Subject: Bowl feeder for our chip test machines

We build bench machines that test ceramic chip capacitors, 5 x 2.5 x 1.2 mm. Operators feed them by hand, and that now limits the machine. Please design a vibratory bowl feeder for us, 300 a year.

An operator pours in up to 0.8 kg of chips. They must leave at the right in single file, flat and lengthwise, either face up, at 120 a minute. The file often stands still while the tester waits, and it must not jam or pile up. At a change of type the operator must be able to run the bowl empty without tools.

The feeder bolts to our stand by two M8 tapped holes 172 mm apart, one in front and one behind. With anything that opens fully open, it must stay within 350 x 350 mm, centred on those holes, and 230 mm high. The cord leaves at the left. Our onward track adjusts from 140 to 190 mm above the stand face. The stand also carries the measuring head, so keep the shaking out of it.

Our controller gives 200 V, up to 0.8 A, at 40 to 90 Hz. The machines run two shifts, indoors and dry. Exposed metal must be earthed to EN 60204-1.

One person lifts the feeder into place, so 20 kg at most. The bowl comes off for washing: 4 kg at most with all that is fixed to it. Routine adjustment must be possible from above, with the feeder still bolted down.

We aim at a making cost of 900 euros without the controller. A jobbing machine shop will build it. It has no indexing table and no shot-peening plant.

---

**What the chip and the two shifts ask**

At 120 a minute a closed file of 5 mm chips moves at only 10 mm/s. The harder demands are orientation, a queue that can stand still, and life. An unpolarised magnet pulls twice per cycle, so the controller offers 80 to 180 strokes a second. At about 108, two shifts make 108 x 3,600 x 16 x 250 = 1.6 thousand million strokes a year. Nothing in the drive should slide or roll.

**Shaking the bowl without bearings**

A motor with an eccentric would have to carry the whole inertia torque through its bearings: about 0.041 kg m² x (2π x 108)² x 0.0029 rad = 55 Nm, reversing 108 times a second. Springs near resonance carry that torque themselves, and a magnet only makes up the losses and a small difference. So the bowl stands on four stacks of leaves that lean 16 degrees, with one magnet in the middle. A downward pull must also twist the bowl. On release the leaves throw it up and round, and the chips hop forward.

A stock magnet pulls 550 N. Through leaves at 85 mm radius it gives 550 x 0.085 x tan 16° = 13.4 Nm at the peak, or 6.7 Nm each way about the mean. A lean of 12 degrees would give only 9.9 Nm at the peak.

I work at 0.3 degrees each way between bowl and base. The poles then approach by 0.3° x 85 x tan 16° = 0.13 mm, out of a gap of 0.5.

**Three thin leaves rather than one thick one**

Each leaf is spring steel, 18 x 1.3 mm, with screws 60 apart and 42 free between the clamps. Its bending stiffness is E·w·t³/L³ = 110 N/mm. Twelve of them at 85 mm give about 10,000 Nm/rad; with edgewise bending and the give of the clamps I estimate 11,500. Against inertias of about 0.041 above and 0.052 kg m² below, counted with the rise and fall, the natural frequency is about 113 Hz.

Flatwise stress is 3·E·t·δ/L² = 3 x 206,000 x 1.3 x 0.46 / 42² = 210 MPa. Edgewise bending brings my estimate to 230 to 260 MPa, fully reversed. One leaf as stiff as three would be 1.87 thick and bend at 1.44 times the stress. Since the shop cannot peen, I take the thin leaves, with ground edges and round corners. They are laser-cut from strip, hardened, tumbled and blackened.

The twist also tries to turn each upper clamp about its screw, by an estimated 13 to 15 Nm. M8 screws at 35 Nm pull about 22 kN; with friction of 0.15 at 6.9 mm mean radius that nominally holds 23 Nm. The faces go together dry.

**A heavy base inside 20 kg**

Bowl and base swing against each other, and the heavier side moves less. The base is grey iron, 198 across and 76 high, so the bowl gets about 0.55 of the twist: 0.6° x 114 mm x 0.55 = 0.66 mm of stroke at the rim. In aluminium the same base would leave the bowl less than half.

At 300 a year a sand pattern is worth having. It asks for draft and fillets, and for stock on the faces to be machined. Four pockets are cast in. Those in front and behind reach the hold-down bolts, and the left one takes the cord gland.

Four rubber mounts stand between the base and a 12 mm steel floor plate, and are sunk 16 mm into the base to save height. The plate is laser-cut, with two open slots for the M8 bolts.

The top plate is aluminium, to keep the swinging side light. It is turned, and its four spring seats are milled with the plate on edge, each squared from the last, as there is no indexing table.

**Setting the air gap from above**

The gap lies level with the seam between base and top plate, where a feeler gauge reaches it. With the bowl off, four jack screws push the armature down onto a gauge strip, and four cap screws beside them lock it.

**A bowl that can be milled from above**

A track whose turns lie one above another would be welded in from strip. I let each turn lie outside the last, so that a cutter reaches all of it from above. The ledge is 12 wide and rises 22 a turn, about 2.3 degrees. Its inner half is banked to keep chips by the wall, and a cone sheds the heap outward.

The bowl is turned and milled from 6061 bar, 228 across, and hard anodised. In steel it would weigh nearly three times as much and break the 4 kg limit. One M10 screw holds it, under a push-on cap. The hard film insulates, so the bowl's foot, the seats of its tooling and the rim under the gate plate are masked before anodising. Bare metal there carries the earth.

**Sorting, then one unbroken groove**

The selector's ledge narrows from 12.7 to 2 mm. A chip lying along the wall has its centre 1.25 mm out and stays. A crosswise one has it at 2.5, and the second of two abreast at 3.75; both fall back.

Stacked chips and chips on edge remain. The slanted front of the entry cover stands 1.8 mm above the floor of the outlet. One flat chip of 1.2 passes; two chips (2.4) or a chip on edge (2.5) are wiped back into the bowl.

A lane built from several pieces would have joints for a thin chip to catch on. I mill one groove, 2.9 wide and 1.8 deep, in a single plate from wiper to end. Two sheet guides roof it so that a queue cannot rear, and a needle can reach in through the slit between them. A full groove sends the surplus back at the wiper. These pieces are stainless, laser-cut and tumbled, as chips rub on them all day.

**Emptying by a gate**

Tipping the bowl would mean undoing its screw. Instead a block fills a 24 mm notch in the wall. The operator slackens a knob half a turn and swings the block out, and the chips run down a chute. Shut, the block stops against the bowl, and the knob clamps it.

**Bought parts and assembly**

Magnet with potted coil, armature, mounts, gland, terminals, knob, O-ring, dowels and screws are bought. Spacers are stamped, as there are 7,200 a year.

1. Magnet, gland, cord and terminals go into the base, then mounts and floor plate.
2. The top plate gets its armature and is held level on gauge strips while the spring stacks are screwed on.
3. The gap is set and the insulation and earth are tested.
4. The tooled bowl is screwed on, and the earth is tested again, as far as its tooling and gate. The cap goes on, and the feeder is tuned.
5. After a trial run the bowl comes off once more, and the spring screws are drawn again.

**Check against the brief**

- Flat single file, no jam: to be tested.
- 120 a minute: to be tested. The rim's peak speed is π x 0.66 x 108 = 224 mm/s against 10 needed, but the wiper also turns back some good chips that hop. The test must include a nearly empty bowl, where the stroke is least.
- 0.8 kg fill: to be tested. Chips lower the natural frequency, to about 106 Hz by estimate with 1 kg and thin strip. The controller must be set 5% under the full bowl's frequency, in that case to about 101 strokes, or the poles may hammer; the stroke then drops as the bowl empties.
- Emptying without tools: the gate opens by half a turn of the knob; whether the last chips leave by it is to be tested. Chips already in the groove must leave through the outlet.
- Stand holes: met, slots at 172.
- Space: met. The open gate stays within 150 mm of the axis, of 175 allowed, and the slackened knob reaches about 200 mm, of 230.
- Cord at the left, outlet at the right: met. The groove ends about 107 mm right of the axis, pointing to the front. Its floor is 166 mm above the stand there, within your track's 140 to 190.
- Shaking kept from the stand: to be tested.
- Controller: 0.5 A is the magnet's rating, of 0.8 available, and 108 strokes need 54 Hz, within 40 to 90. Met on paper; the frequency is to be tested.
- Two shifts: to be tested. I take the strip to bear about 500 MPa, without an endurance test or a deduction for fretting at the clamps. Clamp friction is the weak spot: at the least preload and friction it holds only about 14.5 Nm against the 13 to 15, so a clamp may slip. Before release that moment must be worked out by finite elements, and the seats need more grip, say from friction shims, which aren't in the model yet.
- Earthing: leads join base, floor plate and top plate. From there the earth passes through the bowl's masked foot and seats. Continuity into the hard-anodised bowl and its tooling is to be tested. The cap, held by rubber on the hard film, has no earth of its own; the earthed bowl and top plate stand between it and anything live, and for a part so placed EN 60204-1 asks no bond.
- Mass: met by estimate, 17.7 kg in all, of 20, and 3.2 kg for the tooled bowl, of 4.
- Adjustment from above: met for the air gap. A burnt-out magnet is unscrewed from below, so that repair needs the feeder off its stand.
- 900 euros: not costed; prices for all pieces and the assembly must be got and summed before release. The stock magnet, the sand-cast base, the laser-cut sheet parts and the bowl without welding serve it.

design.py (build123d, millimetres) builds the pieces and their assembly, and ends with product, the parts list, where each made piece names the folder of its shop programs. Its other words: bodies: what moves as one, the first standing still; joins: how the copies of a body hold; joints: a tree, each at 0 in the pose drawn; after: joints that move first; holds_by: the pair that keeps a setting, or hand, or load; stops: copies that meet at the end of a range; springs: their two ends; cables: drawn only; order: each copy with the way it comes from, and how far; show: about six seconds of the product at work; comes_out: pulls right out; prop: only held or worked on; carries: the load of its use; yearly: how many are made in a year; spec: the ratings, loads, sizes and flows of such a product; turn: leaves its place by turning.

FILE: design.py
"""Vibratory bowl feeder: a magnet twists a bowl on four leaning stacks of leaf springs."""
from math import atan2, cos, degrees, hypot, pi, radians, sin, tan

from build123d import *


UP = (Align.CENTER, Align.CENTER, Align.MIN)
CUT = Mode.SUBTRACT
CLEAR = {3: 3.4, 4: 4.5, 5: 5.5, 6: 6.6, 8: 8.5, 10: 11}
PITCH = {3: 0.5, 4: 0.7, 5: 0.8, 6: 1, 8: 1.25, 10: 1.5, 16: 1.5}
TAP_DRILL = {3: 2.5, 4: 3.3, 5: 4.2, 6: 5, 8: 6.8, 10: 8.5, 16: 14.5}
SUNK_D = {4: 9, 5: 11.2}  # countersinks for ISO 10642 heads
QUARTERS = (0, 90, 180, 270)


def polar(r, angle, centre=(0, 0)):
    return centre[0] + r * cos(radians(angle)), centre[1] + r * sin(radians(angle))


def corners(x, y):
    return [(x, y), (-x, y), (-x, -y), (x, -y)]


# Floor plate
FLOOR_D, FLOOR_T, FLOOR_EDGE = 200, 12, 0.5
SLOT_W, SLOT_SPAN = 9, 172  # two slots for M8 hold-down bolts (ISO 273, medium), away from the cord
ACCESS_D = 96  # opening that reaches the magnet screws
SINK_D, SINK_H = 11, 6.5  # counterbore of the M6 cap screws
BOND_AT, BOND_W = (-58, 0), 16  # recess underneath for the earth lead that bridges the rubber mounts

# Base. Drive pieces have a notch facing +x, and stand turned so that a pocket faces the front
DRIVE_D, BASE_Z, BASE_H, BASE_DRAFT, BASE_EDGE = 198, 16, 76, 1, 1.5
FLAT_R, POCKET_TURN = 75, 22.5
SLOT_ANGLES = (POCKET_TURN + 90, POCKET_TURN + 270)
POCKET_R, POCKET_W, POCKET_FLARE, POCKET_H, POCKET_CORNER, POCKET_ROOF, POCKET_DRAFT = 73, 30, 32, 45.5, 8, 5, 1.5
WELL_D, WELL_FLOOR, WELL_DRAFT, WELL_FILLET = 124, 20, 2, 5  # room for the magnet
BED_D, BED_Z = 104, 17  # turned floor of the well, under magnet, terminal block and earth lugs
MOUNT_D, MOUNT_H, MOUNT_STUD, MOUNT_BORE = 25, 20, 18, 30  # rubber mounts
MOUNT_R, MOUNT_TURN = 70, 30
MOUNTS = [polar(MOUNT_R, POCKET_TURN + MOUNT_TURN + a) for a in QUARTERS]
MOUNT_SEAT = FLOOR_T + MOUNT_H - BASE_Z
GLAND_Z, GLAND_R, GLAND_SPOT, GLAND_DEPTH = 25, 72, 30, 16  # M16 x 1.5 gland (EN 62444) in the left pocket; its spot-face takes a slotted 19 socket
TERMINAL_AT, EARTH_AT, STRAP_AT, EARTH_THREAD = (0, -41), (-46, 0), (46, 0), 7

# Top plate
TOP_Z, TOP_H, TOP_EDGE = 94.5, 33.5, 0.5
RECESS_D, RECESS_H = 116, 13.5  # room for the armature
SPIGOT_D, SPIGOT_H, SPIGOT_PLAY, SOCKET_H = 40, 3, 0.1, 4  # centres the bowl
HOLLOW_D, HOLLOW_H = 70, 0.5  # the bowl bears outside this hollow, clear of the spigot's root
PIN_D, PIN_L, PIN_R, PIN_FIT, PIN_PLAY, PIN_HOLE = 6, 16, 88, 0.02, 0.3, 10  # dowel that points the outlet; the bowl screw's friction carries the torque

# Spring stacks
LEAN, STACK_AT = 16, (85, 1.5, 80)
LEAVES, LEAF_W, LEAF_T, LEAF_SPAN, LEAF_R = 3, 18, 1.3, 60, 6
SPACER_T, WASHER_T, SEAT_THREAD = 1.5, 4, 20
STACK_T = LEAVES * (SPACER_T + LEAF_T)
TWIST = 0.3  # degrees each way against the base, which swings back: 0.66 of stroke at the rim, driven at about 108 Hz, just under resonance

# Magnet and armature: stock units on EI 78 silicon-steel laminations (IEC 60740), welded to their feet, with ground poles
LIMB, CORE_T, MAGNET_H, FOOT_W, FOOT_T, AIR_GAP = 13, 30, 60, 60, 10, 0.5
CORE_L, WINDOW_Z, COIL_W, COIL_H, COIL_R = 6 * LIMB, MAGNET_H - 3 * LIMB, 55, 37, 10
MAGNET_HOLES = corners(20, 22.5)
JACKS, JACK_L = corners(32, 22.5), 16  # jack screws set the gap from above; the armature screws beside them lock it, at 4 Nm
ARMATURE_Z = BASE_Z + BED_Z + MAGNET_H + AIR_GAP + LIMB

# Bowl. Its outlet flat faces +x
BOWL_Z, BOWL_TURN = TOP_Z + TOP_H, -6.5
BOWL_D, FOOT_D, BAND_Z, RIM_Z, HIGH_Z, FLAT_X = 228, 196, 9, 45, 48, 96
RIM_EDGE, RIM_END = 1, 330
FLOOR_Z, CONE_D, CONE_H = 11, 116, 10
TRACK_W, TRACK_RISE, TRACK_R = 12, 22, 86
GUTTER_W, BANK_H = 6, 1  # inside a level gutter the track is banked, which keeps the parts by the wall
LEAD_RISE, LEAD_SWEEP = 40, 25  # a steeper start lets the bank grow out of the floor
LEFT, RIGHT = (0, TRACK_W / 4), (0, -TRACK_W / 4)  # the spiral is half circles about these two centres
TRACK_END, HIGH_END = 149, 203
RAMPS = [  # centre, wall radius, first angle, sweep, first height
    (LEFT, TRACK_R, 270, 180, FLOOR_Z),
    (RIGHT, TRACK_R + TRACK_W / 2, 90, 180, FLOOR_Z + TRACK_RISE / 2),
    (LEFT, TRACK_R + TRACK_W, 270, 275 - TRACK_END, FLOOR_Z + TRACK_RISE)]
CAP_D, CAP_H, CAP_DOME = 36, 18, 4
CAP_BORE, CAP_DEPTH, CAP_SINK_D, CAP_SINK, CAP_WASHER_T = 16.5, 13, 21, 2.5, 2  # room for the bowl screw and its washer
RING_D, RING_CORD, RING_Z, RING_GROOVE_D, RING_GROOVE_W = 16, 1.5, 7, 18.4, 2  # O-ring (ISO 3601) by which the cap grips the screw's head

# Tooling. The outlet's seat falls toward +x; the selector's climbs, and leans outward to keep the parts on its ledge
SEAT_Z, SEAT_TILT, SELECTOR_TILT, JOINT = 38, 1.5, 2, 0.2
STEP, LEAD_IN = 0.3, 0.8  # floor and wall step back from selector to outlet, and the wall's mouth is flared
FENCE_AT, FENCE_R, FENCE_START = (0, -5), 97, 65  # the thin wall between bowl and outlet
RELIEF_R, RELIEF_W, RELIEF_H, RELIEF_ANGLES = 88, 8, 4, (68, 97)
SELECTOR_R, SELECTOR_H, LEDGE_T, LEDGE_W, WALL_R, WALL_T, WALL_CORNER = 112, 13, 2.5, 2, 115, 3, 2
LEDGE_Y = TRACK_R + LEFT[1] + LEDGE_W  # the selector's wall, where its ledge is narrowest
LANE_R = LEDGE_Y + STEP  # the outer wall of the outlet lane
WALL_AT, LANE_AT = (0, LEDGE_Y - WALL_R), (22, 0)
OUTLET_END, PLATE_T, PLATE_BEVEL, BEVEL_ANGLE = -33, 5, 4, 30
CHIP_L, CHIP_W, CHIP_T = 5, 2.5, 1.2  # the part that is fed
ENTRY_R, WIPER_X, WIPER_ANGLE, MOUTH_ANGLE = 89, 5, 35, 9
GROOVE_W, GROOVE_H = CHIP_W + 0.4, 1.5 * CHIP_T  # the lane is one groove from wiper to outlet, and passes one flat part
LANE_Z = PLATE_T - GROOVE_H
LIP, SLIT = 2, 0.7  # the guides roof the groove, so that a queue cannot rear or ride up; a needle reaches it through the slit
LANE_CHIPS, LANE_RUN, GROOVE_CHIPS, GROOVE_RUN = (50, 57, 64), 20, (-15.5, -4.5), 17  # parts on their way out
GUIDE_W, GUIDE_T, INNER_END = 13, 2, 10
SCREW_R, HEAD_ROOM = LANE_R + 7, 7.5
SELECTOR_SCREWS = [polar(106, a) for a in (98, 124)]
COVER_SCREW, SEAT_SCREW, SUNK_SCREW = (12, SCREW_R), polar(SCREW_R, 73.5, LANE_AT), polar(SCREW_R, 66.5, LANE_AT)
DOWELS, DOWEL_D, DOWEL_L, DOWEL_PLAY = [(5, SCREW_R), polar(SCREW_R, 81, LANE_AT)], 3, 6, 0.1  # place the cover when it is refitted
GUIDE_SCREWS = [polar(SCREW_R, 40, LANE_AT), polar(SCREW_R, 15, LANE_AT), (LANE_AT[0] + SCREW_R, -18)]
INNER_SCREWS = [polar(LANE_R - 8.5, a, LANE_AT) for a in (22, 46)]
SUPPORT_W, SUPPORT_H, SUPPORT_L = 15, 25, 40
PLATE_SCREWS = [(FLAT_X + SUPPORT_W / 2, y) for y in (-6, 5)]
SUPPORT_SCREWS = [(y, -15) for y in (-13, 13)]  # along and under the seat

# Gate, with x outward along its notch and y against the flow. The notch lies off centre, so its back cuts across the gutter:
# shut, the block steers the parts past; open, they drop onto a chute
GATE_ANGLE, NOTCH_X, NOTCH_Y, NOTCH_W, NOTCH_Z, NOTCH_R, CHUTE_ANGLE = 188, 90, 27.5, 24, 22.5, 4, 12  # notch
PIVOT, BLOCK_SCREW = (95, 49.5), (108, NOTCH_Y + 0.25)
PIVOT_R = PIVOT[1] - NOTCH_Y - NOTCH_W / 2
BLOCK_L, BLOCK_W, BLOCK_H, BLOCK_R = 28, 23, 18, 5
ARM_W, ARM_T, ARM_TAIL, ARM_NOSE, ARM_R, ARM_HOLE = 18, 4, 12, 6.5, 2, 8.3
ARM_L = hypot(BLOCK_SCREW[0] - PIVOT[0], BLOCK_SCREW[1] - PIVOT[1])
KNOB_D, KNOB_H, KNOB_GRIP, KNOB_DOME, HUB_D, KNOB_LOBES, KNOB_STUD = 32, 21, 7, 2, 18, 6, 20
KNOB_WASHER_T, GATE_SWING, KNOB_SLACK = 1.6, 126.3, 180

# Earth lugs (DIN 46234), their serrated washers and the terminal block
LUG_T, LUG_L, BARREL_D, LOCK_T = 0.8, 12, 3.6, 0.5
TERMINAL_W, TERMINAL_H, TERMINAL_FOOT, POLE_PITCH = 18, 15, 5, 10

# Frames
STACK = Plane(STACK_AT, x_dir=(0, sin(radians(LEAN)), cos(radians(LEAN))), z_dir=(0, -cos(radians(LEAN)), sin(radians(LEAN))))
SEATS = [Rot(Z=a) * STACK.location for a in QUARTERS]
LOWER, UPPER = Pos(-LEAF_SPAN / 2, 0), Pos(LEAF_SPAN / 2, 0)
GLAND = Rot(Z=180 + POCKET_TURN) * Pos(GLAND_R, 0, GLAND_Z) * Rot(Y=90)
SEAT = Pos(Z=SEAT_Z) * Rot(Y=SEAT_TILT)
SELECTOR = Pos(-JOINT, LEDGE_Y, SEAT_Z + LANE_Z + STEP) * Rot(Y=-SELECTOR_TILT) * Rot(X=-SELECTOR_TILT) * Pos(0, -LEDGE_Y, -LEDGE_T)
GATE = Pos(*LEFT) * Rot(Z=GATE_ANGLE)
TOP_PIN, BOWL_PIN = Pos(*polar(PIN_R, POCKET_TURN), TOP_H), Pos(*polar(PIN_R, -BOWL_TURN)) * Rot(X=180)

# Blind threads: mouth, size, depth of thread
BASE_TAPS = [*[(Pos(Z=-BASE_Z) * seat * LOWER, 8, SEAT_THREAD) for seat in SEATS],
             *[(Pos(*p, MOUNT_SEAT) * Rot(X=180), 6, MOUNT_STUD + 2) for p in MOUNTS],
             (Pos(*TERMINAL_AT, BED_Z), 3, 9), *[(mouth, 4, EARTH_THREAD) for mouth in (Pos(*EARTH_AT, BED_Z), Pos(*STRAP_AT, BED_Z), Rot(X=180))]]
TOP_TAPS = [*[(Pos(Z=-TOP_Z) * seat * UPPER, 8, SEAT_THREAD) for seat in SEATS], (Pos(*STRAP_AT, RECESS_H) * Rot(X=180), 4, EARTH_THREAD)]
BOWL_TAPS = [*[(SELECTOR * Pos(*p), 4, 11) for p in SELECTOR_SCREWS],
             *[(SEAT * Pos(*p), 4, 12.5) for p in (COVER_SCREW, SEAT_SCREW, SUNK_SCREW)],
             *[(SEAT * Pos(FLAT_X, *p) * Rot(Y=90), 5, 11.5) for p in SUPPORT_SCREWS],
             (GATE * Pos(*PIVOT, RIM_Z), 8, 17)]
SUPPORT_TAPS = [(Pos(*p), 4, 9) for p in PLATE_SCREWS]
BLOCK_TAPS = [(Pos(*BLOCK_SCREW), 6, 10)]
RUN_OUT = 2.5  # pitches of drilled hole under a blind thread
BREAK_OUT = 36  # the lower spring holes are drilled on into the pockets


def tapped(taps):
    """Blind tapped holes, as one body to take away."""
    with BuildPart() as holes:
        for mouth, d, depth in taps:
            core, full = TAP_DRILL[d] / 2, depth + RUN_OUT * PITCH[d]
            with BuildSketch(Plane(mouth * Rot(X=90))):
                Polygon((0, 0), (0, -full - core * tan(radians(31))), (core, -full), (core, -depth), (d / 2, -depth), (d / 2, 0), align=None)
            revolve(axis=Axis.Z.located(mouth))
    return holes.part


def notches(z):
    """The four spring notches of a piece that stands at height z."""
    with BuildPart() as room:
        with Locations(*[Pos(Z=-z) * seat * Pos(Y=STACK_AT[0] - FLAT_R) for seat in SEATS]):
            Box(DRIVE_D, 30, 100, align=(Align.CENTER, Align.MAX, Align.MIN))
    return room.part


def sector(first, last, centre=(0, 0)):
    """A wedge wider than the bowl, anticlockwise from first to last."""
    with BuildSketch() as wedge:
        Polygon(centre, *[polar(BOWL_D, first + (last - first) * k / 3, centre) for k in range(4)], align=None)
    return wedge.sketch


def floor_outline():
    with BuildSketch() as outline:
        Circle(FLOOR_D / 2)
        Circle(ACCESS_D / 2, mode=CUT)
        with PolarLocations(FLOOR_D / 2, len(SLOT_ANGLES), SLOT_ANGLES[0]):
            SlotCenterToCenter(FLOOR_D - SLOT_SPAN, SLOT_W, mode=CUT)
    return outline.sketch


def make_floor_plate():
    with BuildPart() as plate:
        Cylinder(FLOOR_D / 2, FLOOR_T, align=UP)
        chamfer(plate.edges().sort_by(Axis.Z)[-1], FLOOR_EDGE)
        extrude(floor_outline(), FLOOR_T, mode=Mode.INTERSECT)
        with Locations(*[Pos(*p) * Rot(X=180) for p in MOUNTS]):
            CounterBoreHole(CLEAR[6] / 2, SINK_D / 2, SINK_H)
        with BuildSketch():
            SlotCenterPoint((-ACCESS_D / 2, 0), BOND_AT, BOND_W)
        extrude(amount=SINK_H, mode=CUT)
        with Locations(BOND_AT):
            Hole(4 / 2)
    return plate.part


def base_casting(stock=0):
    """The base before it is machined, with stock on its top and bottom."""
    reach = 35
    flare = POCKET_W / 2 + reach * tan(radians(POCKET_FLARE))
    with BuildPart() as pocket:
        with BuildSketch(Plane.XY.offset(-5)) as plan:
            Polygon((POCKET_R, -POCKET_W / 2), (POCKET_R + reach, -flare), (POCKET_R + reach, flare), (POCKET_R, POCKET_W / 2), align=None)
            fillet(plan.vertices().group_by(Axis.X)[0], POCKET_CORNER)
        extrude(amount=POCKET_H + 5, taper=POCKET_DRAFT)
        fillet([e for e in pocket.edges().group_by(Axis.Z)[-1] if e.center().X < POCKET_R + reach - 5], POCKET_ROOF)
    slope, well_slope = tan(radians(BASE_DRAFT)), tan(radians(WELL_DRAFT))
    with BuildPart() as casting:
        with BuildSketch(Plane.XZ) as section:
            Polygon((0, -stock), (DRIVE_D / 2 - (BASE_H + stock) * slope, -stock), (DRIVE_D / 2 + stock * slope, BASE_H + stock),
                    (WELL_D / 2 + stock * well_slope, BASE_H + stock), (WELL_D / 2 - (BASE_H - WELL_FLOOR) * well_slope, WELL_FLOOR), (0, WELL_FLOOR), align=None)
            fillet(section.vertices().group_by(Axis.Y)[1].sort_by(Axis.X)[-1], WELL_FILLET)
        revolve(axis=Axis.Z)
        with PolarLocations(0, 4, POCKET_TURN):
            add(pocket.part, mode=CUT)
    return casting.part


def make_base():
    with BuildPart() as base:
        add(base_casting())
        chamfer(base.edges().group_by(Axis.Z)[-1].sort_by(SortBy.LENGTH)[-1], BASE_EDGE)
        add(notches(BASE_Z), mode=CUT)
        with Locations(*MOUNTS):
            Cylinder(MOUNT_BORE / 2, MOUNT_SEAT, align=UP, mode=CUT)
        with Locations((0, 0, BED_Z)):
            Cylinder(BED_D / 2, BASE_H, align=UP, mode=CUT)
        with Locations(*MAGNET_HOLES):
            Hole(CLEAR[6] / 2)
        with Locations(GLAND):
            Cylinder(GLAND_SPOT / 2, 30, align=UP, mode=CUT)
        add(tapped([*BASE_TAPS, (GLAND, 16, GLAND_DEPTH)]), mode=CUT)
        with Locations(*[mouth for mouth, d, depth in BASE_TAPS if d == 8]):
            Hole(TAP_DRILL[8] / 2, BREAK_OUT)
    return base.part


def make_top_plate():
    with BuildPart() as plate:
        Cylinder(DRIVE_D / 2, TOP_H, align=UP)
        chamfer(plate.edges().filter_by(GeomType.CIRCLE), TOP_EDGE)
        Cylinder((SPIGOT_D - SPIGOT_PLAY) / 2, TOP_H + SPIGOT_H, align=UP)
        chamfer(plate.edges().sort_by(Axis.Z)[-1], TOP_EDGE)
        Cylinder(RECESS_D / 2, RECESS_H, align=UP, mode=CUT)
        Hole(10 / 2)
        with Locations(*[(*p, TOP_H) for p in MAGNET_HOLES]):
            CounterBoreHole(CLEAR[6] / 2, SINK_D / 2, SINK_H)
        with Locations(*JACKS):
            Hole(6 / 2)
        with Locations(TOP_PIN):
            Hole((PIN_D - PIN_FIT) / 2, PIN_HOLE)
        add(notches(TOP_Z), mode=CUT)
        add(tapped(TOP_TAPS), mode=CUT)
    return plate.part


def make_leaf(stock=0):
    """A leaf, with stock on the long edges before they are ground."""
    with BuildPart() as leaf:
        with BuildSketch():
            RectangleRounded(LEAF_SPAN + LEAF_W, LEAF_W + 2 * stock, LEAF_R)
            with Locations(LOWER, UPPER):
                Circle(CLEAR[8] / 2, mode=CUT)
        extrude(amount=LEAF_T)
    return leaf.part


def ring(outer, bore, height):
    with BuildPart() as body:
        Cylinder(outer / 2, height, align=UP)
        Hole(bore / 2)
    return body.part


def make_spacer():
    return ring(LEAF_W, CLEAR[8], SPACER_T)


def make_clamp_washer():
    with BuildPart() as washer:
        add(ring(LEAF_W, CLEAR[8], WASHER_T))
        chamfer(washer.edges().group_by(Axis.Z)[-1].sort_by(SortBy.LENGTH)[-1], TOP_EDGE)
    return washer.part


def ramp(centre, r, first, sweep_angle, z, rise=TRACK_RISE, bank=BANK_H):
    """The room above one stretch of the track, which climbs clockwise."""
    inner = r - TRACK_W - 1
    with BuildPart() as room:
        with BuildLine():
            Helix(rise, rise * sweep_angle / 360, r, lefthand=True)
        with BuildSketch(Plane.XZ):
            Polygon((r - GUTTER_W, 0), (r + 1, 0), (r + 1, HIGH_Z), (inner, HIGH_Z), (inner, bank * (1 + 1 / (TRACK_W - GUTTER_W))), align=None)
        sweep(is_frenet=True)
        Cylinder(r, 4 * HIGH_Z, mode=Mode.INTERSECT)
    return Pos(*centre, z) * Rot(Z=first) * room.part


def make_bowl():
    with BuildPart() as bowl:
        with BuildSketch(Plane.XZ):
            Polygon((0, 0), (FOOT_D / 2, 0), (BOWL_D / 2, BAND_Z), (BOWL_D / 2, HIGH_Z), (0, HIGH_Z), align=None)
        revolve(axis=Axis.Z)
        # The wall stays higher between gate and selector, where the track nears the rim
        with BuildSketch(Plane.XY.offset(RIM_Z)):
            Circle(BOWL_D)
            add(sector(TRACK_END - 10, HIGH_END, LEFT), mode=CUT)
        extrude(amount=HIGH_Z, mode=CUT)
        with BuildSketch(Plane.XZ.rotated((0, 0, HIGH_END))):
            with Locations((BOWL_D / 2, RIM_Z)):
                Polygon((-2 * RIM_EDGE, RIM_EDGE), (RIM_EDGE, -2 * RIM_EDGE), (RIM_EDGE, RIM_EDGE), align=None)
        revolve(axis=Axis.Z, revolution_arc=RIM_END - HIGH_END, mode=CUT)
        # Floor and track
        with BuildSketch(Plane.XY.offset(FLOOR_Z)):
            with BuildLine():
                arcs = [CenterArc(centre, r - TRACK_W, first, -180) for centre, r, first, *_ in RAMPS[:2]]
                Line(arcs[1] @ 1, arcs[0] @ 0)
            make_face()
        extrude(amount=HIGH_Z, mode=CUT)
        for stretch in [*RAMPS, (*RAMPS[0][:3], LEAD_SWEEP, FLOOR_Z, LEAD_RISE, 0)]:
            add(ramp(*stretch), mode=CUT)
        with Locations((0, 0, FLOOR_Z)):
            Cone(CONE_D / 2, CAP_D / 2, CONE_H, align=UP)
        Hole(CLEAR[10] / 2)
        Cylinder(SPIGOT_D / 2, SOCKET_H, align=UP, mode=CUT)
        Cylinder(HOLLOW_D / 2, HOLLOW_H, align=UP, mode=CUT)
        with Locations(BOWL_PIN):
            Hole((PIN_D + PIN_PLAY) / 2, PIN_HOLE)
        # Flat and seats for the tooling
        with Locations(SEAT * Pos(FLAT_X, 0)):
            Box(BOWL_D, BOWL_D, BOWL_D, align=(Align.MIN, Align.CENTER, Align.CENTER), mode=CUT)
        with BuildSketch(Plane(SEAT)):
            add(sector(0, 90))
            add(fence(0), mode=CUT)
        extrude(amount=HIGH_Z, mode=CUT)
        with BuildSketch(Plane(SELECTOR)):
            add(sector(80, TRACK_END, LEFT))
        extrude(amount=HIGH_Z, mode=CUT)
        with BuildSketch(Plane(SEAT)):
            with BuildLine(mode=Mode.PRIVATE):
                path = CenterArc((0, 0), RELIEF_R, RELIEF_ANGLES[0], RELIEF_ANGLES[1] - RELIEF_ANGLES[0])
            SlotArc(path, RELIEF_W)
        extrude(amount=RELIEF_H, both=True, mode=CUT)
        # Notch of the gate, and room for its swing
        back = GATE * Pos(NOTCH_X, NOTCH_Y, NOTCH_Z)
        with BuildSketch(Plane(back * Plane.YZ.location)):
            RectangleRounded(NOTCH_W, HIGH_Z, NOTCH_R, align=(Align.CENTER, Align.MIN))
        extrude(amount=BLOCK_L, dir=Plane(back * Rot(Y=CHUTE_ANGLE)).x_dir, mode=CUT)
        with BuildSketch(Plane(GATE * Pos(*PIVOT, NOTCH_Z + NOTCH_R))):
            Rectangle(BLOCK_L, NOTCH_W, align=(Align.MIN, Align.MAX))
            Circle(PIVOT_R, mode=CUT)
        extrude(amount=HIGH_Z, mode=CUT)
        add(tapped(BOWL_TAPS), mode=CUT)
    return bowl.part

def make_cap():
    with BuildPart() as cap:
        with BuildSketch(Plane.XZ):
            with BuildLine():
                Polyline((CAP_D / 2, CAP_H - CAP_DOME), (CAP_D / 2, 0), (0, 0), (0, CAP_H))
                TangentArc((0, CAP_H), (CAP_D / 2, CAP_H - CAP_DOME), tangent=(1, 0))
            make_face()
        revolve(axis=Axis.Z)
        Cylinder(CAP_BORE / 2, CAP_DEPTH, align=UP, mode=CUT)
        Cylinder(CAP_SINK_D / 2, CAP_SINK, align=UP, mode=CUT)
        with Locations((0, 0, RING_Z)):
            Cylinder(RING_GROOVE_D / 2, RING_GROOVE_W, mode=CUT)
    return cap.part

def fence(play):
    """The plan of the thin wall that the outlet passes behind, and of all inside it."""
    with BuildSketch() as plan:
        with Locations(FENCE_AT):
            Circle(FENCE_R + play)
        add(sector(-90, FENCE_START + play), mode=Mode.INTERSECT)
    return plan.sketch


def lane(offset):
    """All that lies inside the wall of the outlet lane, moved out by offset."""
    r = LANE_R + offset
    with BuildSketch() as plan:
        with BuildLine():
            Polyline((LANE_AT[0], r), (JOINT, r), (JOINT, OUTLET_END), (LANE_AT[0] + r, OUTLET_END), (LANE_AT[0] + r, 0))
            CenterArc(LANE_AT, r, 0, 90)
        make_face()
    return plan.sketch


def entry_outline(back=0):
    """The plan of the cover, whose slanted front wipes parts that are stacked or on edge back into the bowl; the plate under it stands back."""
    wiper = (WIPER_X + back, LANE_R)
    with BuildSketch() as outline:
        add(lane(GUIDE_W))
        add(sector(FENCE_START + JOINT, 95), mode=Mode.INTERSECT)
        with Locations(RIGHT):
            Circle(ENTRY_R, mode=CUT)
        Polygon((0, 0), polar(GUIDE_W, -WIPER_ANGLE, wiper), wiper, (0, LANE_R + LEAD_IN), align=None, mode=CUT)
    return outline.sketch


def outlet_outline():
    with BuildSketch() as outline:
        add(lane(GUIDE_W))
        add(fence(JOINT), mode=CUT)
        with Locations(RIGHT):
            Circle(RAMPS[1][1], mode=CUT)
        with Locations((FLAT_X + JOINT, 0)):
            Rectangle(BOWL_D, BOWL_D, align=(Align.MAX, Align.MAX), mode=CUT)
        add(entry_outline(2 * STEP))
    return outline.sketch


def selector_outline():
    with BuildSketch() as outline:
        Circle(SELECTOR_R)
        add(sector(90, TRACK_END - JOINT / 2, LEFT), mode=Mode.INTERSECT)
        with Locations(LEFT):
            Circle(TRACK_R, mode=CUT)
    return outline.sketch


def make_selector():
    with BuildPart() as selector:
        extrude(selector_outline(), LEDGE_T)
        with BuildSketch():
            with Locations(WALL_AT):
                Circle(WALL_R + WALL_T)
                Circle(WALL_R, mode=CUT)
            add(selector_outline(), mode=Mode.INTERSECT)
        extrude(amount=SELECTOR_H)
        fillet(selector.edges().group_by(Axis.Z)[-1].sort_by(Axis.X)[-1], WALL_CORNER)
        with Locations(*SELECTOR_SCREWS):
            Hole(CLEAR[4] / 2)
    return selector.part


def make_outlet_plate():
    edge, slope = LANE_AT[0] + LANE_R + GUIDE_W, tan(radians(BEVEL_ANGLE))
    throat = (LANE_AT[0], LANE_R - GROOVE_W)
    with BuildPart() as plate:
        extrude(outlet_outline(), PLATE_T)
        with BuildSketch(Plane.XZ):
            Polygon((edge - (PLATE_BEVEL + 1) * slope, -1), (edge + slope, -1), (edge + slope, PLATE_BEVEL + 1), align=None)
        extrude(amount=BOWL_D, both=True, mode=CUT)
        with BuildSketch(Plane.XY.offset(PLATE_T)):
            add(lane(0))
            add(lane(-GROOVE_W), mode=CUT)
            Polygon(throat, (0, throat[1]), polar(LANE_AT[0], 180 + MOUTH_ANGLE, throat), align=None)
            Polygon((0, LANE_R), (WIPER_X, LANE_R), (0, LANE_R + LEAD_IN), align=None)
        extrude(amount=-GROOVE_H, mode=CUT)
        with Locations(COVER_SCREW, SEAT_SCREW, SUNK_SCREW):
            Hole(CLEAR[4] / 2)
        with Locations(*GUIDE_SCREWS, *INNER_SCREWS):
            Hole(4 / 2)
        with Locations(*DOWELS):
            Hole((DOWEL_D - PIN_FIT) / 2)
        with Locations(*[(*p, PLATE_T) for p in PLATE_SCREWS]):
            CounterSinkHole(CLEAR[4] / 2, SUNK_D[4] / 2, counter_sink_angle=90)
    return plate.part


def make_outer_guide():
    with BuildPart() as guide:
        with BuildSketch():
            add(lane(GUIDE_W))
            add(lane(-LIP), mode=CUT)
            add(sector(-30, FENCE_START), mode=Mode.INTERSECT)
            with Locations(SEAT_SCREW, *GUIDE_SCREWS):
                Circle(CLEAR[4] / 2, mode=CUT)
            with Locations(SUNK_SCREW):
                Circle(HEAD_ROOM / 2, mode=CUT)
        extrude(amount=GUIDE_T)
    return guide.part


def make_inner_guide():
    with BuildPart() as guide:
        with BuildSketch():
            add(lane(-LIP - SLIT))
            add(fence(JOINT), mode=CUT)
            add(sector(0, FENCE_START), mode=Mode.INTERSECT)
            with Locations((0, INNER_END)):
                Rectangle(BOWL_D, BOWL_D, align=(Align.MIN, Align.MAX), mode=CUT)
            with Locations(*INNER_SCREWS):
                Circle(CLEAR[4] / 2, mode=CUT)
        extrude(amount=GUIDE_T)
    return guide.part


def make_entry_cover():
    with BuildPart() as cover:
        extrude(entry_outline(), GUIDE_T)
        with Locations(COVER_SCREW):
            Hole(CLEAR[4] / 2)
        with Locations(*DOWELS):
            Hole((DOWEL_D + DOWEL_PLAY) / 2)
    return cover.part


def make_outlet_support():
    with BuildPart() as support:
        with Locations((FLAT_X, 0)):
            Box(SUPPORT_W, SUPPORT_L, SUPPORT_H, align=(Align.MIN, Align.CENTER, Align.MAX))
        with Locations(*[Pos(FLAT_X + SUPPORT_W, *p) * Rot(Y=90) for p in SUPPORT_SCREWS]):
            CounterSinkHole(CLEAR[5] / 2, SUNK_D[5] / 2, counter_sink_angle=90)
        add(tapped(SUPPORT_TAPS), mode=CUT)
    return support.part


def make_gate_block():
    with BuildPart() as block:
        with BuildSketch() as plan:
            with Locations((NOTCH_X, BLOCK_SCREW[1])):
                Rectangle(BLOCK_L, BLOCK_W, align=(Align.MIN, Align.CENTER))
            fillet(plan.vertices().group_by(Axis.X)[-1], BLOCK_R)
        extrude(amount=-BLOCK_H)
        add(tapped(BLOCK_TAPS), mode=CUT)
    return block.part


def make_gate_plate():
    with BuildPart() as plate:
        with BuildSketch():
            with Locations((-ARM_TAIL, 0)):
                RectangleRounded(ARM_TAIL + ARM_L + ARM_NOSE, ARM_W, ARM_R, align=(Align.MIN, Align.CENTER))
            Circle(ARM_HOLE / 2, mode=CUT)
            with Locations((ARM_L, 0)):
                Circle(CLEAR[6] / 2, mode=CUT)
        extrude(amount=ARM_T)
    return plate.part


# Bought parts

def socket_screw(d, length, head_d, head_h, key, edge):
    with BuildPart() as screw:
        Cylinder(head_d / 2, head_h, align=UP)
        chamfer(screw.edges().sort_by(Axis.Z)[-1], edge)
        with BuildSketch():
            Circle(d / 2)
        extrude(amount=-length)
        with BuildSketch(Plane.XY.offset(head_h)):
            RegularPolygon(key / 2, 6, major_radius=False)
        extrude(amount=-0.55 * head_h, mode=CUT)
    return screw.part


def cap_screw(d, length):
    head_d, key = {3: (5.5, 2.5), 4: (7, 3), 5: (8.5, 4), 6: (10, 5), 8: (13, 6), 10: (16, 8)}[d]
    return socket_screw(d, length, head_d, d, key, d / 12)


def sunk_screw(d, length):
    with BuildPart() as screw:
        with BuildSketch(Plane.XZ):
            Polygon((0, 0), (0, -length), (d / 2, -length), (d / 2, -0.62 * d), (1.12 * d, 0), align=None)
        revolve(axis=Axis.Z)
        with BuildSketch():
            RegularPolygon(0.3 * d, 6, major_radius=False)
        extrude(amount=-d / 2, mode=CUT)
    return screw.part


def make_jack_screw():
    with BuildPart() as screw:
        with BuildSketch():
            Circle(6 / 2)
        extrude(amount=-JACK_L)
        with BuildSketch():
            RegularPolygon(3 / 2, 6, major_radius=False)
        extrude(amount=-3.5, mode=CUT)
    return screw.part


def dowel(d, length):
    with BuildPart() as pin:
        Cylinder(d / 2, length, align=UP)
        chamfer(pin.edges().filter_by(GeomType.CIRCLE), d / 10)
    return pin.part


def make_cap_ring():
    with BuildPart() as o_ring:
        Torus((RING_D + RING_CORD) / 2, RING_CORD / 2)
    return o_ring.part


def make_chip():
    with BuildPart() as chip:
        Box(CHIP_W, CHIP_L, CHIP_T, align=UP)
    return chip.part


def make_rubber_mount():
    with BuildPart() as mount:
        Cylinder(6 / 2, MOUNT_H + MOUNT_STUD, align=UP)
        Cylinder(MOUNT_D / 2, MOUNT_H, align=UP)
        Cylinder(6 / 2, 8, align=UP, mode=CUT)
    return mount.part


def iron(height):
    """A welded pack of laminations on its tapped foot."""
    with BuildPart() as pack:
        Box(CORE_L, FOOT_W, FOOT_T, align=UP)
        Box(CORE_L, CORE_T, height, align=UP)
        with Locations(*MAGNET_HOLES):
            Hole(6 / 2)
    return pack.part


def make_armature():
    return iron(LIMB)


def make_magnet():
    with BuildPart() as core:
        add(iron(MAGNET_H))
        with Locations((-1.5 * LIMB, 0, WINDOW_Z), (1.5 * LIMB, 0, WINDOW_Z)):
            Box(LIMB, CORE_T, MAGNET_H, align=UP, mode=CUT)
    return core.part


def make_coil():
    with BuildPart() as coil:
        with BuildSketch(Plane.XY.offset(WINDOW_Z)):
            RectangleRounded(4 * LIMB, COIL_W, COIL_R)
            Rectangle(2 * LIMB, CORE_T, mode=CUT)
        extrude(amount=COIL_H)
    return coil.part


def make_gland():
    with BuildPart() as gland:
        with BuildSketch(Plane.XZ):
            Polygon((5, -8), (8, -8), (8, 0), (7.6, 0), (7.6, 5.5), (10.6, 5.5), (10.6, 19), (7.6, 25), (5, 25), align=None)
        revolve(axis=Axis.Z)
        with BuildSketch():
            RegularPolygon(19 / 2, 6, major_radius=False)
            Circle(5, mode=CUT)
        extrude(amount=3.5)
    return gland.part


def make_terminal_block():
    with BuildPart() as block:
        Box(TERMINAL_W, TERMINAL_W, TERMINAL_H, align=UP)
        with Locations((0, 0, TERMINAL_H)):
            CounterBoreHole(CLEAR[3] / 2, 3, TERMINAL_H - TERMINAL_FOOT)
    return block.part


def make_earth_lug():
    with BuildPart() as lug:
        with BuildSketch():
            Circle(4)
            Rectangle(LUG_L - 1, 3, align=(Align.MIN, Align.CENTER))
            Circle(4.3 / 2, mode=CUT)
        extrude(amount=LUG_T)
        with BuildSketch(Plane.YZ.offset(LUG_L)):
            with Locations((0, BARREL_D / 2 + 0.1)):
                Circle(BARREL_D / 2)
        extrude(amount=-5)
    return lug.part


def make_knob():
    with BuildPart() as knob:
        with BuildSketch(Plane.XY.offset(KNOB_H - KNOB_DOME - KNOB_GRIP)) as star:
            Circle(KNOB_D / 2 + 0.5)
            with PolarLocations(KNOB_D / 2 + 6, KNOB_LOBES):
                Circle(8, mode=CUT)
            fillet(star.vertices(), 2)
        extrude(amount=KNOB_GRIP + KNOB_DOME)
        fillet(knob.edges().group_by(Axis.Z)[0], 1)
        with Locations((0, 0, KNOB_H - 64)):
            Sphere(64, mode=Mode.INTERSECT)
        Cylinder(HUB_D / 2, KNOB_H - KNOB_GRIP, align=UP)
        chamfer(knob.edges().sort_by(Axis.Z)[0], 0.6)
        with BuildSketch():
            Circle(8 / 2)
        extrude(amount=-KNOB_STUD)
    return knob.part


# Places in the product
DRIVE = Rot(Z=-POCKET_TURN)
BASE = DRIVE * Pos(Z=BASE_Z)
TOP = DRIVE * Pos(Z=TOP_Z)
MAGNET = BASE * Pos(Z=BED_Z)
ARMATURE = DRIVE * Pos(Z=ARMATURE_Z) * Rot(Y=180)
BOWL = Pos(Z=BOWL_Z) * Rot(Z=BOWL_TURN)
CAP = BOWL * Pos(Z=FLOOR_Z + CONE_H)
TOOLING = BOWL * SEAT
KNOB = BOWL * GATE * Pos(*PIVOT, RIM_Z)
ARM = KNOB * Rot(Z=degrees(atan2(BLOCK_SCREW[1] - PIVOT[1], BLOCK_SCREW[0] - PIVOT[0])))
FLIP = Rot(X=180)
STACK_ENDS = [DRIVE * seat * end for end in (LOWER, UPPER) for seat in SEATS]
# Earth lugs: the cord's in the well, then a pair from base to floor plate and a pair from base to top plate
LUGS = [MAGNET * Pos(*EARTH_AT) * Rot(Z=90), BASE * FLIP * Rot(Z=180), DRIVE * Pos(*BOND_AT, SINK_H) * FLIP,
        MAGNET * Pos(*STRAP_AT) * Rot(Z=90), TOP * Pos(*STRAP_AT, RECESS_H) * Rot(Z=90) * FLIP]
CHIP_PLACES = [*[TOOLING * Pos(*LANE_AT, LANE_Z) * Pos(LANE_R - GROOVE_W / 2, y) for y in GROOVE_CHIPS],
               *[TOOLING * Pos(*LANE_AT, LANE_Z) * Rot(Z=a) * Pos(LANE_R - GROOVE_W / 2, 0) for a in LANE_CHIPS]]

if __name__ == "__main__":
    leaf, spacer, washer = make_leaf(), make_spacer(), make_clamp_washer()
    guide_z = PLATE_T + GUIDE_T
    assembly = Compound(children=[
        DRIVE * make_floor_plate(),  # Floor plate-1
        *[DRIVE * Pos(*p, FLOOR_T) * make_rubber_mount() for p in MOUNTS],  # Rubber mount
        *[DRIVE * Pos(*p, SINK_H) * FLIP * cap_screw(6, 12) for p in MOUNTS],  # Mount screw
        BASE * make_base(),  # Base-1
        MAGNET * make_magnet(),  # Magnet-1
        MAGNET * make_coil(),  # Coil-1
        *[BASE * Pos(*p) * FLIP * cap_screw(6, 25) for p in MAGNET_HOLES],  # Magnet screw
        BASE * GLAND * make_gland(),  # Cable gland-1
        MAGNET * Pos(*TERMINAL_AT) * make_terminal_block(),  # Terminal block-1
        MAGNET * Pos(*TERMINAL_AT, TERMINAL_FOOT) * cap_screw(3, 12),  # Terminal screw-1
        *[lug * make_earth_lug() for lug in LUGS],  # Earth lug
        *[lug * Pos(Z=LUG_T) * ring(8, 4.3, LOCK_T) for lug in LUGS],  # Lock washer
        *[lug * Pos(Z=LUG_T + LOCK_T) * cap_screw(4, 6) for lug in LUGS],  # Earth screw
        TOP * make_top_plate(),  # Top plate-1
        TOP * TOP_PIN * Pos(Z=-PIN_L / 2) * dowel(PIN_D, PIN_L),  # Drive pin-1
        ARMATURE * make_armature(),  # Armature-1
        *[DRIVE * Pos(*p, ARMATURE_Z + JACK_L) * make_jack_screw() for p in JACKS],  # Jack screw
        *[TOP * Pos(*p, TOP_H - SINK_H) * cap_screw(6, 25) for p in MAGNET_HOLES],  # Armature screw
        *[DRIVE * seat * Pos(Z=SPACER_T + k * (SPACER_T + LEAF_T)) * leaf for k in range(LEAVES) for seat in SEATS],  # Leaf spring
        *[end * Pos(Z=k * (SPACER_T + LEAF_T)) * spacer for k in range(LEAVES) for end in STACK_ENDS],  # Spacer
        *[end * Pos(Z=STACK_T) * washer for end in STACK_ENDS],  # Clamp washer
        *[end * Pos(Z=STACK_T + WASHER_T) * cap_screw(8, 30) for end in STACK_ENDS],  # Spring screw
        BOWL * make_bowl(),  # Bowl-1
        CAP * ring(20, 10.5, CAP_WASHER_T),  # Bowl washer-1
        CAP * Pos(Z=CAP_WASHER_T) * cap_screw(10, 40),  # Bowl screw-1
        CAP * make_cap(),  # Cap-1
        CAP * Pos(Z=RING_Z) * make_cap_ring(),  # Cap ring-1
        BOWL * SELECTOR * make_selector(),  # Selector-1
        *[BOWL * SELECTOR * Pos(*p, LEDGE_T) * cap_screw(4, 12) for p in SELECTOR_SCREWS],  # Selector screw
        TOOLING * make_outlet_support(),  # Outlet support-1
        TOOLING * make_outlet_plate(),  # Outlet plate-1
        TOOLING * Pos(Z=PLATE_T) * make_outer_guide(),  # Outer guide-1
        TOOLING * Pos(Z=PLATE_T) * make_inner_guide(),  # Inner guide-1
        TOOLING * Pos(Z=PLATE_T) * make_entry_cover(),  # Entry cover-1
        *[TOOLING * Pos(*p, guide_z - DOWEL_L) * dowel(DOWEL_D, DOWEL_L) for p in DOWELS],  # Cover dowel
        *[TOOLING * Pos(*p, z) * cap_screw(4, 16) for p, z in ((SUNK_SCREW, PLATE_T), (SEAT_SCREW, guide_z), (COVER_SCREW, guide_z))],  # Tooling screw
        *[TOOLING * Pos(*p, guide_z) * cap_screw(4, 6) for p in GUIDE_SCREWS],  # Guide screw
        *[TOOLING * Pos(*p, guide_z) * socket_screw(4, 6, 7.6, 2.2, 2.5, 1.5) for p in INNER_SCREWS],  # Button screw
        *[TOOLING * Pos(*p, PLATE_T) * sunk_screw(4, 12) for p in PLATE_SCREWS],  # Plate screw
        *[TOOLING * Pos(FLAT_X + SUPPORT_W, *p) * Rot(Y=90) * sunk_screw(5, 25) for p in SUPPORT_SCREWS],  # Support screw
        BOWL * GATE * Pos(Z=RIM_Z) * make_gate_block(),  # Gate block-1
        ARM * make_gate_plate(),  # Gate plate-1
        ARM * Pos(ARM_L, 0, ARM_T) * cap_screw(6, 12),  # Gate screw-1
        KNOB * Pos(Z=ARM_T) * ring(16, 8.4, KNOB_WASHER_T),  # Knob washer-1
        KNOB * Pos(Z=ARM_T + KNOB_WASHER_T) * make_knob(),  # Knob-1
        *[place * make_chip() for place in CHIP_PLACES],  # Chip
    ])


def copies(name, first, last):
    return [f"{name}-{k}" for k in range(first, last + 1)]


def made(name, material, finish):
    return {name: {"folder": name.lower().replace(" ", "_"), "material": material, "finish": finish}}


def spot(place, *point):
    return list((place * Pos(*point)).position)


def way(place, *direction):
    return list((place * Pos(*direction)).position - place.position)


def thread(d, start, end, male, at=(0, 0)):
    return {"male": male, "d": d, "pitch": PITCH[d], "from": [*at, start], "to": [*at, end]}


def put(names, *direction, travel=60):
    return {"put": [names] if isinstance(names, str) else names, "from": list(direction), "travel": travel}


def spring_steps(k):
    """Spacers, leaves, washers and screws of one stack."""
    out, steps = way(DRIVE * SEATS[k - 1], 0, 0, 1), []
    for layer in range(LEAVES):
        steps += [put([f"Spacer-{8 * layer + k}", f"Spacer-{8 * layer + k + 4}"], *out), put(f"Leaf spring-{4 * layer + k}", *out)]
    return steps + [put([f"{name}-{k}", f"{name}-{k + 4}"], *out) for name in ("Clamp washer", "Spring screw")]


def lead(d, colour, *points):
    return {"d": d, "finish": colour, "through": list(points)}


def via(point, direction):
    """A point of a core in or under the base."""
    return ["frame", spot(BASE, *point), way(BASE, *direction)]


def barrel(lug, sense, body="frame"):
    """The mouth of an earth lug, and the way out of it (1) or into it (-1)."""
    return [body, spot(lug, LUG_L, 0, BARREL_D / 2), way(lug, sense, 0, 0)]


STROKES, RUNS = 12, dict(enumerate([GROOVE_RUN] * len(GROOVE_CHIPS) + [LANE_RUN] * len(LANE_CHIPS), 1))
LEAF_PLACES = [DRIVE * seat * Pos(Z=SPACER_T + k * (SPACER_T + LEAF_T) + LEAF_T / 2) for k in range(LEAVES) for seat in SEATS]
TOOLING_UP = way(TOOLING, 0, 0, 1)
ALONG_GROOVE = {"type": "slide", "at": spot(CHIP_PLACES[0], 0, 0, 0), "axis": way(TOOLING, 0, -1, 0), "comes_out": True}
ALONG_LANE = {"type": "hinge", "at": spot(TOOLING, *LANE_AT, LANE_Z), "axis": way(TOOLING, 0, 0, -1)}
CORD_END = (*polar(GLAND_R - 10, 180 + POCKET_TURN), GLAND_Z)
CORES = via(CORD_END, (*polar(1, POCKET_TURN), 1))

POLES = [TERMINAL_AT[1] + side * POLE_PITCH / 2 for side in (1, -1)]
POLE_Z = BED_Z + TERMINAL_H / 2
MAGNET_UNIT = "vibrator magnet EI 78 x 30, 550 N, with potted coil 200 V 0.5 A and thermal fuse 130 C"
FOOT_THREADS = [thread(6, 0, FOOT_T, False, p) for p in MAGNET_HOLES]
EARTHING = ("Earth lug", "Lock washer", "Earth screw")

product = {
    "name": "Vibratory bowl feeder",
    "yearly": 300,
    "pieces": {
        **made("Floor plate", "mild steel S235", "black paint"),
        **made("Base", "cast iron", "#b4b6c2 paint"),
        **made("Top plate", "aluminium 6061-T6", "aluminium"),
        **made("Leaf spring", "spring steel", "blackened steel"),
        **made("Spacer", "steel DC01", "zinc steel"),

        **made("Clamp washer", "free-cutting steel 11SMnPb30", "zinc steel"),
        **made("Bowl", "aluminium 6061-T6", "#6e6b6c anodised aluminium"),
        **made("Cap", "aluminium 6061-T6", "#ececec anodised aluminium"),
        **made("Selector", "stainless steel 304", "stainless steel"),
        **made("Outlet support", "stainless steel 303", "stainless steel"),
        **made("Outlet plate", "stainless steel 304", "stainless steel"),
        **made("Outer guide", "stainless steel 304", "stainless steel"),
        **made("Inner guide", "stainless steel 304", "stainless steel"),
        **made("Entry cover", "stainless steel 304", "stainless steel"),
        **made("Gate block", "stainless steel 303", "stainless steel"),
        **made("Gate plate", "stainless steel 304", "stainless steel"),
        "Rubber mount": {"bought": "rubber mount 25 x 20, stud M6 x 18 and bush M6", "material": "rubber NR", "finish": "black rubber", "grams": 28,
                         "threads": [thread(6, MOUNT_H, MOUNT_H + MOUNT_STUD, True), thread(6, 0, 8, False)]},
        "Magnet": {"bought": MAGNET_UNIT, "material": "silicon steel", "finish": "blackened steel", "grams": 1010, "threads": FOOT_THREADS},
        "Coil": {"bought": MAGNET_UNIT, "material": "epoxy resin", "finish": "#b5402a plastic", "grams": 290},
        "Armature": {"bought": "laminated armature for EI 78 x 30", "material": "silicon steel", "finish": "blackened steel", "grams": 400, "threads": FOOT_THREADS},
        "Terminal block": {"bought": "screwless terminal block, 2 poles, 450 V 2.5 mm2", "material": "PA6", "finish": "white plastic", "grams": 6},
        "Earth lug": {"bought": "crimp ring terminal M4", "material": "copper", "finish": "zinc steel", "grams": 0.7},
        "Lock washer": {"bought": "serrated lock washer DIN 6798 A 4.3", "material": "spring steel", "finish": "zinc steel", "grams": 0.1},
        "Cable gland": {"bought": "GLAND M16", "finish": "black plastic"},
        "Drive pin": {"bought": "ISO2338 6x16", "finish": "steel"},
        "Cover dowel": {"bought": "ISO2338 3x6", "finish": "stainless steel"},
        "Cap ring": {"bought": "ORING 16x1.5", "material": "rubber NBR", "finish": "black rubber"},
        "Chip": {"bought": "ceramic chip capacitor 5 x 2.5 x 1.2", "material": "ceramic", "finish": "#b5813c plastic", "prop": True},
        "Knob": {"bought": "star knob 32 with M8 x 20 stud", "material": "bakelite", "finish": "black plastic", "grams": 22, "threads": [thread(8, 0, -KNOB_STUD, True)]},
        # The spring screws are drawn to 35 Nm, again after the trial run, and the bowl screw to 50 Nm, dry. The earth screws have lock washers.
        # All other screws are set with medium threadlocker, which is not among the joins
        **{name: {"bought": size, "finish": "zinc steel"} for name, size in {
            "Mount screw": "ISO4762 M6x12", "Jack screw": "ISO4026 M6x16", "Magnet screw": "ISO4762 M6x25",
            "Terminal screw": "ISO4762 M3x12", "Earth screw": "ISO4762 M4x6", "Bowl washer": "ISO7089 M10",
            "Armature screw": "ISO4762 M6x25", "Spring screw": "ISO4762 M8x30 10.9", "Bowl screw": "ISO4762 M10x40", "Tooling screw": "ISO4762 M4x16",
            "Guide screw": "ISO4762 M4x6", "Button screw": "ISO7380 M4x6", "Plate screw": "ISO10642 M4x12", "Support screw": "ISO10642 M5x25",
            "Selector screw": "ISO4762 M4x12", "Gate screw": "ISO4762 M6x12", "Knob washer": "ISO7089 M8"}.items()}},
    "bodies": {
        "frame": ["Base-1"],
        "bowl": ["Top plate-1", "Drive pin-1", "Armature-1", *copies("Jack screw", 1, 4), "Earth lug-5", "Lock washer-5", "Earth screw-5",
                 *copies("Armature screw", 1, 4), *[f"Spacer-{8 * layer + k}" for layer in range(LEAVES) for k in range(5, 9)], *copies("Clamp washer", 5, 8),
                 *copies("Spring screw", 5, 8), "Bowl-1", "Cap-1", "Cap ring-1", "Bowl washer-1", "Bowl screw-1", "Selector-1", *copies("Selector screw", 1, 2), "Outlet support-1",
                 "Outlet plate-1", "Outer guide-1", "Inner guide-1", "Entry cover-1", *copies("Cover dowel", 1, 2), *copies("Tooling screw", 1, 3), *copies("Guide screw", 1, 3),
                 *copies("Button screw", 1, 2), *copies("Plate screw", 1, 2), *copies("Support screw", 1, 2)],
        "gate": ["Gate plate-1", "Gate block-1", "Gate screw-1"],
        "knob": ["Knob-1", "Knob washer-1"],
        **{chip.lower(): [chip] for chip in copies("Chip", 1, len(CHIP_PLACES))}},
    # A burnt-out magnet is changed whole, by its four screws, once the top plate is off
    "joins": [["Drive pin-1", "Top plate-1", "press"], *[[pin, "Outlet plate-1", "press"] for pin in copies("Cover dowel", 1, 2)],
              ["Cap ring-1", "Cap-1", "press"], ["Cap ring-1", "Bowl screw-1", "press"]],
    "joints": [
        # The magnet pulls the bowl down and anticlockwise, and the leaning leaves throw it back. There is no thread and no stop:
        # the leaves alone guide it, on a left-hand helix, and the controller limits the stroke
        {"name": "stroke", "type": "screw", "on": "frame", "moves": "bowl", "at": [0, 0, STACK_AT[2]], "axis": [0, 0, 1], "range": [-TWIST, TWIST],
         "pitch": -2 * pi * STACK_AT[0] * tan(radians(LEAN))},
        {"name": "knob", "type": "screw", "on": "bowl", "moves": "knob", "at": spot(KNOB, 0, 0, 0), "axis": [0, 0, 1], "pitch": PITCH[8],
         "range": [0, 360 * (KNOB_STUD - ARM_T - KNOB_WASHER_T) / PITCH[8]], "comes_out": True},
        {"name": "gate", "type": "hinge", "on": "bowl", "moves": "gate", "at": spot(KNOB, 0, 0, 0), "axis": [0, 0, 1], "range": [0, GATE_SWING],
         "after": {"knob": KNOB_SLACK}, "holds_by": ["Knob washer-1", "Gate plate-1"]},
        *[{"name": f"feed {k}", "on": "bowl", "moves": f"chip-{k}", "range": [0, run], "holds_by": "load",
           "after": {f"feed {j}": RUNS[j] for j in range(1, k)}, **(ALONG_GROOVE if k <= len(GROOVE_CHIPS) else ALONG_LANE)} for k, run in RUNS.items()]],
    "stops": [{"joint": "gate", "at": at, "between": ["Gate block-1", "Bowl-1"]} for at in (0, GATE_SWING)],
    "springs": [{"copy": f"Leaf spring-{k}", "from": ["frame", spot(place * LOWER, 0, 0, 0)], "to": ["bowl", spot(place * UPPER, 0, 0, 0)]} for k, place in enumerate(LEAF_PLACES, 1)],
    "cables": [
        # Cord of 3 x 0.75 mm2 to the controller, a separate unit that holds switch, fuse and speed setting
        {"d": 10, "finish": "#3a3a3e rubber", "through": [["frame", spot(BASE, *CORD_END), [-1, 0, 0]], ["frame", [-97, 0, BASE_Z + GLAND_Z], [-1, 0, -0.5]],
                                                          ["frame", [-152, -26, 19], [-1, -0.5, -0.33]], ["frame", [-235, -51, 5], [-1, -0.15, 0]]]},
        # Live and neutral to the terminal block, and from there to the two ends of the coil
        *[lead(2.4, colour, CORES, via((-36, -42, z), (1, -0.3, 0)), via((-TERMINAL_W / 2, y, POLE_Z), (1, 0, 0)))
          for colour, y, z in zip(("brown plastic", "blue plastic"), POLES, (34, 38))],
        *[lead(1.5, "red plastic", via((TERMINAL_W / 2, y, POLE_Z), (1, 0, 0)), via((19, y, 36), (0, 0, 1)), via((10, -COIL_W / 2, z), (0, 1, 0))) for y, z in zip(POLES, (46, 52))],
        # Earth to the base, and from the base across the rubber mounts to the floor plate and in a slack loop across the springs to the top plate
        lead(2.4, "green plastic", CORES, via((-51, 4, 36), (0, 1, 0)), via((-48, 20, 26), (0, 0, -1)), barrel(LUGS[0], -1)),
        lead(2.4, "green plastic", barrel(LUGS[1], 1), via((-29, 8, -7), (-1, 0, 0)), barrel(LUGS[2], -1)),
        lead(2.4, "green plastic", barrel(LUGS[3], 1), via((34, 38, 35), (-1, 0.6, 0.6)), via((5, 46, 55), (0, 0, 1)), via((34, 38, 78), (1, -0.6, 0.6)), barrel(LUGS[4], -1, "bowl"))],
    "order": [
        {"put": ["Base-1"]},
        put(["Magnet-1", "Coil-1"], 0, 0, 1, travel=80),
        put(copies("Magnet screw", 1, 4), 0, 0, -1),
        put("Cable gland-1", -1, 0, 0),
        *[put(name, 0, 0, 1, travel=80) for name in ("Terminal block-1", "Terminal screw-1")],
        *[put([f"{name}-1", f"{name}-4"], 0, 0, 1, travel=80) for name in EARTHING],
        put(copies("Rubber mount", 1, 4), 0, 0, -1),
        put("Floor plate-1", 0, 0, -1),
        put(copies("Mount screw", 1, 4), 0, 0, -1),
        *[put(copies(name, 2, 3), 0, 0, -1) for name in EARTHING],
        {"group": "top", "steps": [
            {"put": ["Top plate-1"]},
            put([*copies("Jack screw", 1, 4), "Drive pin-1"], 0, 0, 1),
            put("Armature-1", 0, 0, -1),
            put(copies("Armature screw", 1, 4), 0, 0, 1),
            *[put(f"{name}-5", 0, 0, -1) for name in EARTHING]]},
        put("@top", 0, 0, 1),
        *[step for k in range(1, 5) for step in spring_steps(k)],
        {"group": "gate", "steps": [{"put": ["Gate block-1"]}, put("Gate plate-1", 0, 0, 1), put("Gate screw-1", 0, 0, 1)]},
        {"group": "outlet", "steps": [{"put": ["Outlet plate-1"]}, put(copies("Cover dowel", 1, 2), *TOOLING_UP)]},
        {"group": "tooled bowl", "steps": [
            {"put": ["Bowl-1"]},
            put("Outlet support-1", *way(TOOLING, 1, 0, 0)),
            put(copies("Support screw", 1, 2), *way(TOOLING, 1, 0, 0)),
            *[put(names, *way(BOWL * SELECTOR, 0, 0, 1)) for names in ("Selector-1", copies("Selector screw", 1, 2))],
            *[put(names, *TOOLING_UP) for names in (
                "@outlet", copies("Plate screw", 1, 2), "Tooling screw-1", ["Outer guide-1", "Inner guide-1"],
                "Entry cover-1", [*copies("Tooling screw", 2, 3), *copies("Guide screw", 1, 3), *copies("Button screw", 1, 2)])],
            *[put(name, 0, 0, 1) for name in ("@gate", "Knob washer-1", "Knob-1")]]},
        {"group": "cap", "steps": [{"put": ["Cap-1"]}, put("Cap ring-1", 0, 0, -1)]},
        *[put(name, 0, 0, 1) for name in ("@tooled bowl", "Bowl washer-1", "Bowl screw-1", "@cap")],
        # Trial parts are pushed into the groove from its end, the furthest first
        *[{**put(f"Chip-{k}", *ALONG_GROOVE["axis"]), "turn": {"at": ALONG_LANE["at"], "axis": ALONG_LANE["axis"], "angle": a}}
          for k, a in enumerate(LANE_CHIPS, len(GROOVE_CHIPS) + 1)][::-1],
        *[put(chip, *ALONG_GROOVE["axis"]) for chip in copies("Chip", 1, len(GROOVE_CHIPS))[::-1]]],
    "show": [
        *[{"move": move, "seconds": 0.12} for k in range(1, STROKES + 1)
          for move in ({"stroke": TWIST}, {"stroke": -TWIST, **{f"feed {j}": run * k / STROKES for j, run in RUNS.items()}})],
        {"move": {"stroke": 0}, "seconds": 0.1},
        {"move": {"knob": KNOB_SLACK}, "seconds": 0.8}, {"move": {"gate": 90}, "seconds": 1},
        {"move": {"gate": 0}, "seconds": 1}, {"move": {"knob": 0}, "seconds": 0.8}],
    "carries": [{"on": ["Bowl-1"], "newtons": 10}],
    "spec": {"volts": 200, "watts": 15, "mates": [["Floor plate-1", f"holes {SLOT_SPAN}"]]},
}
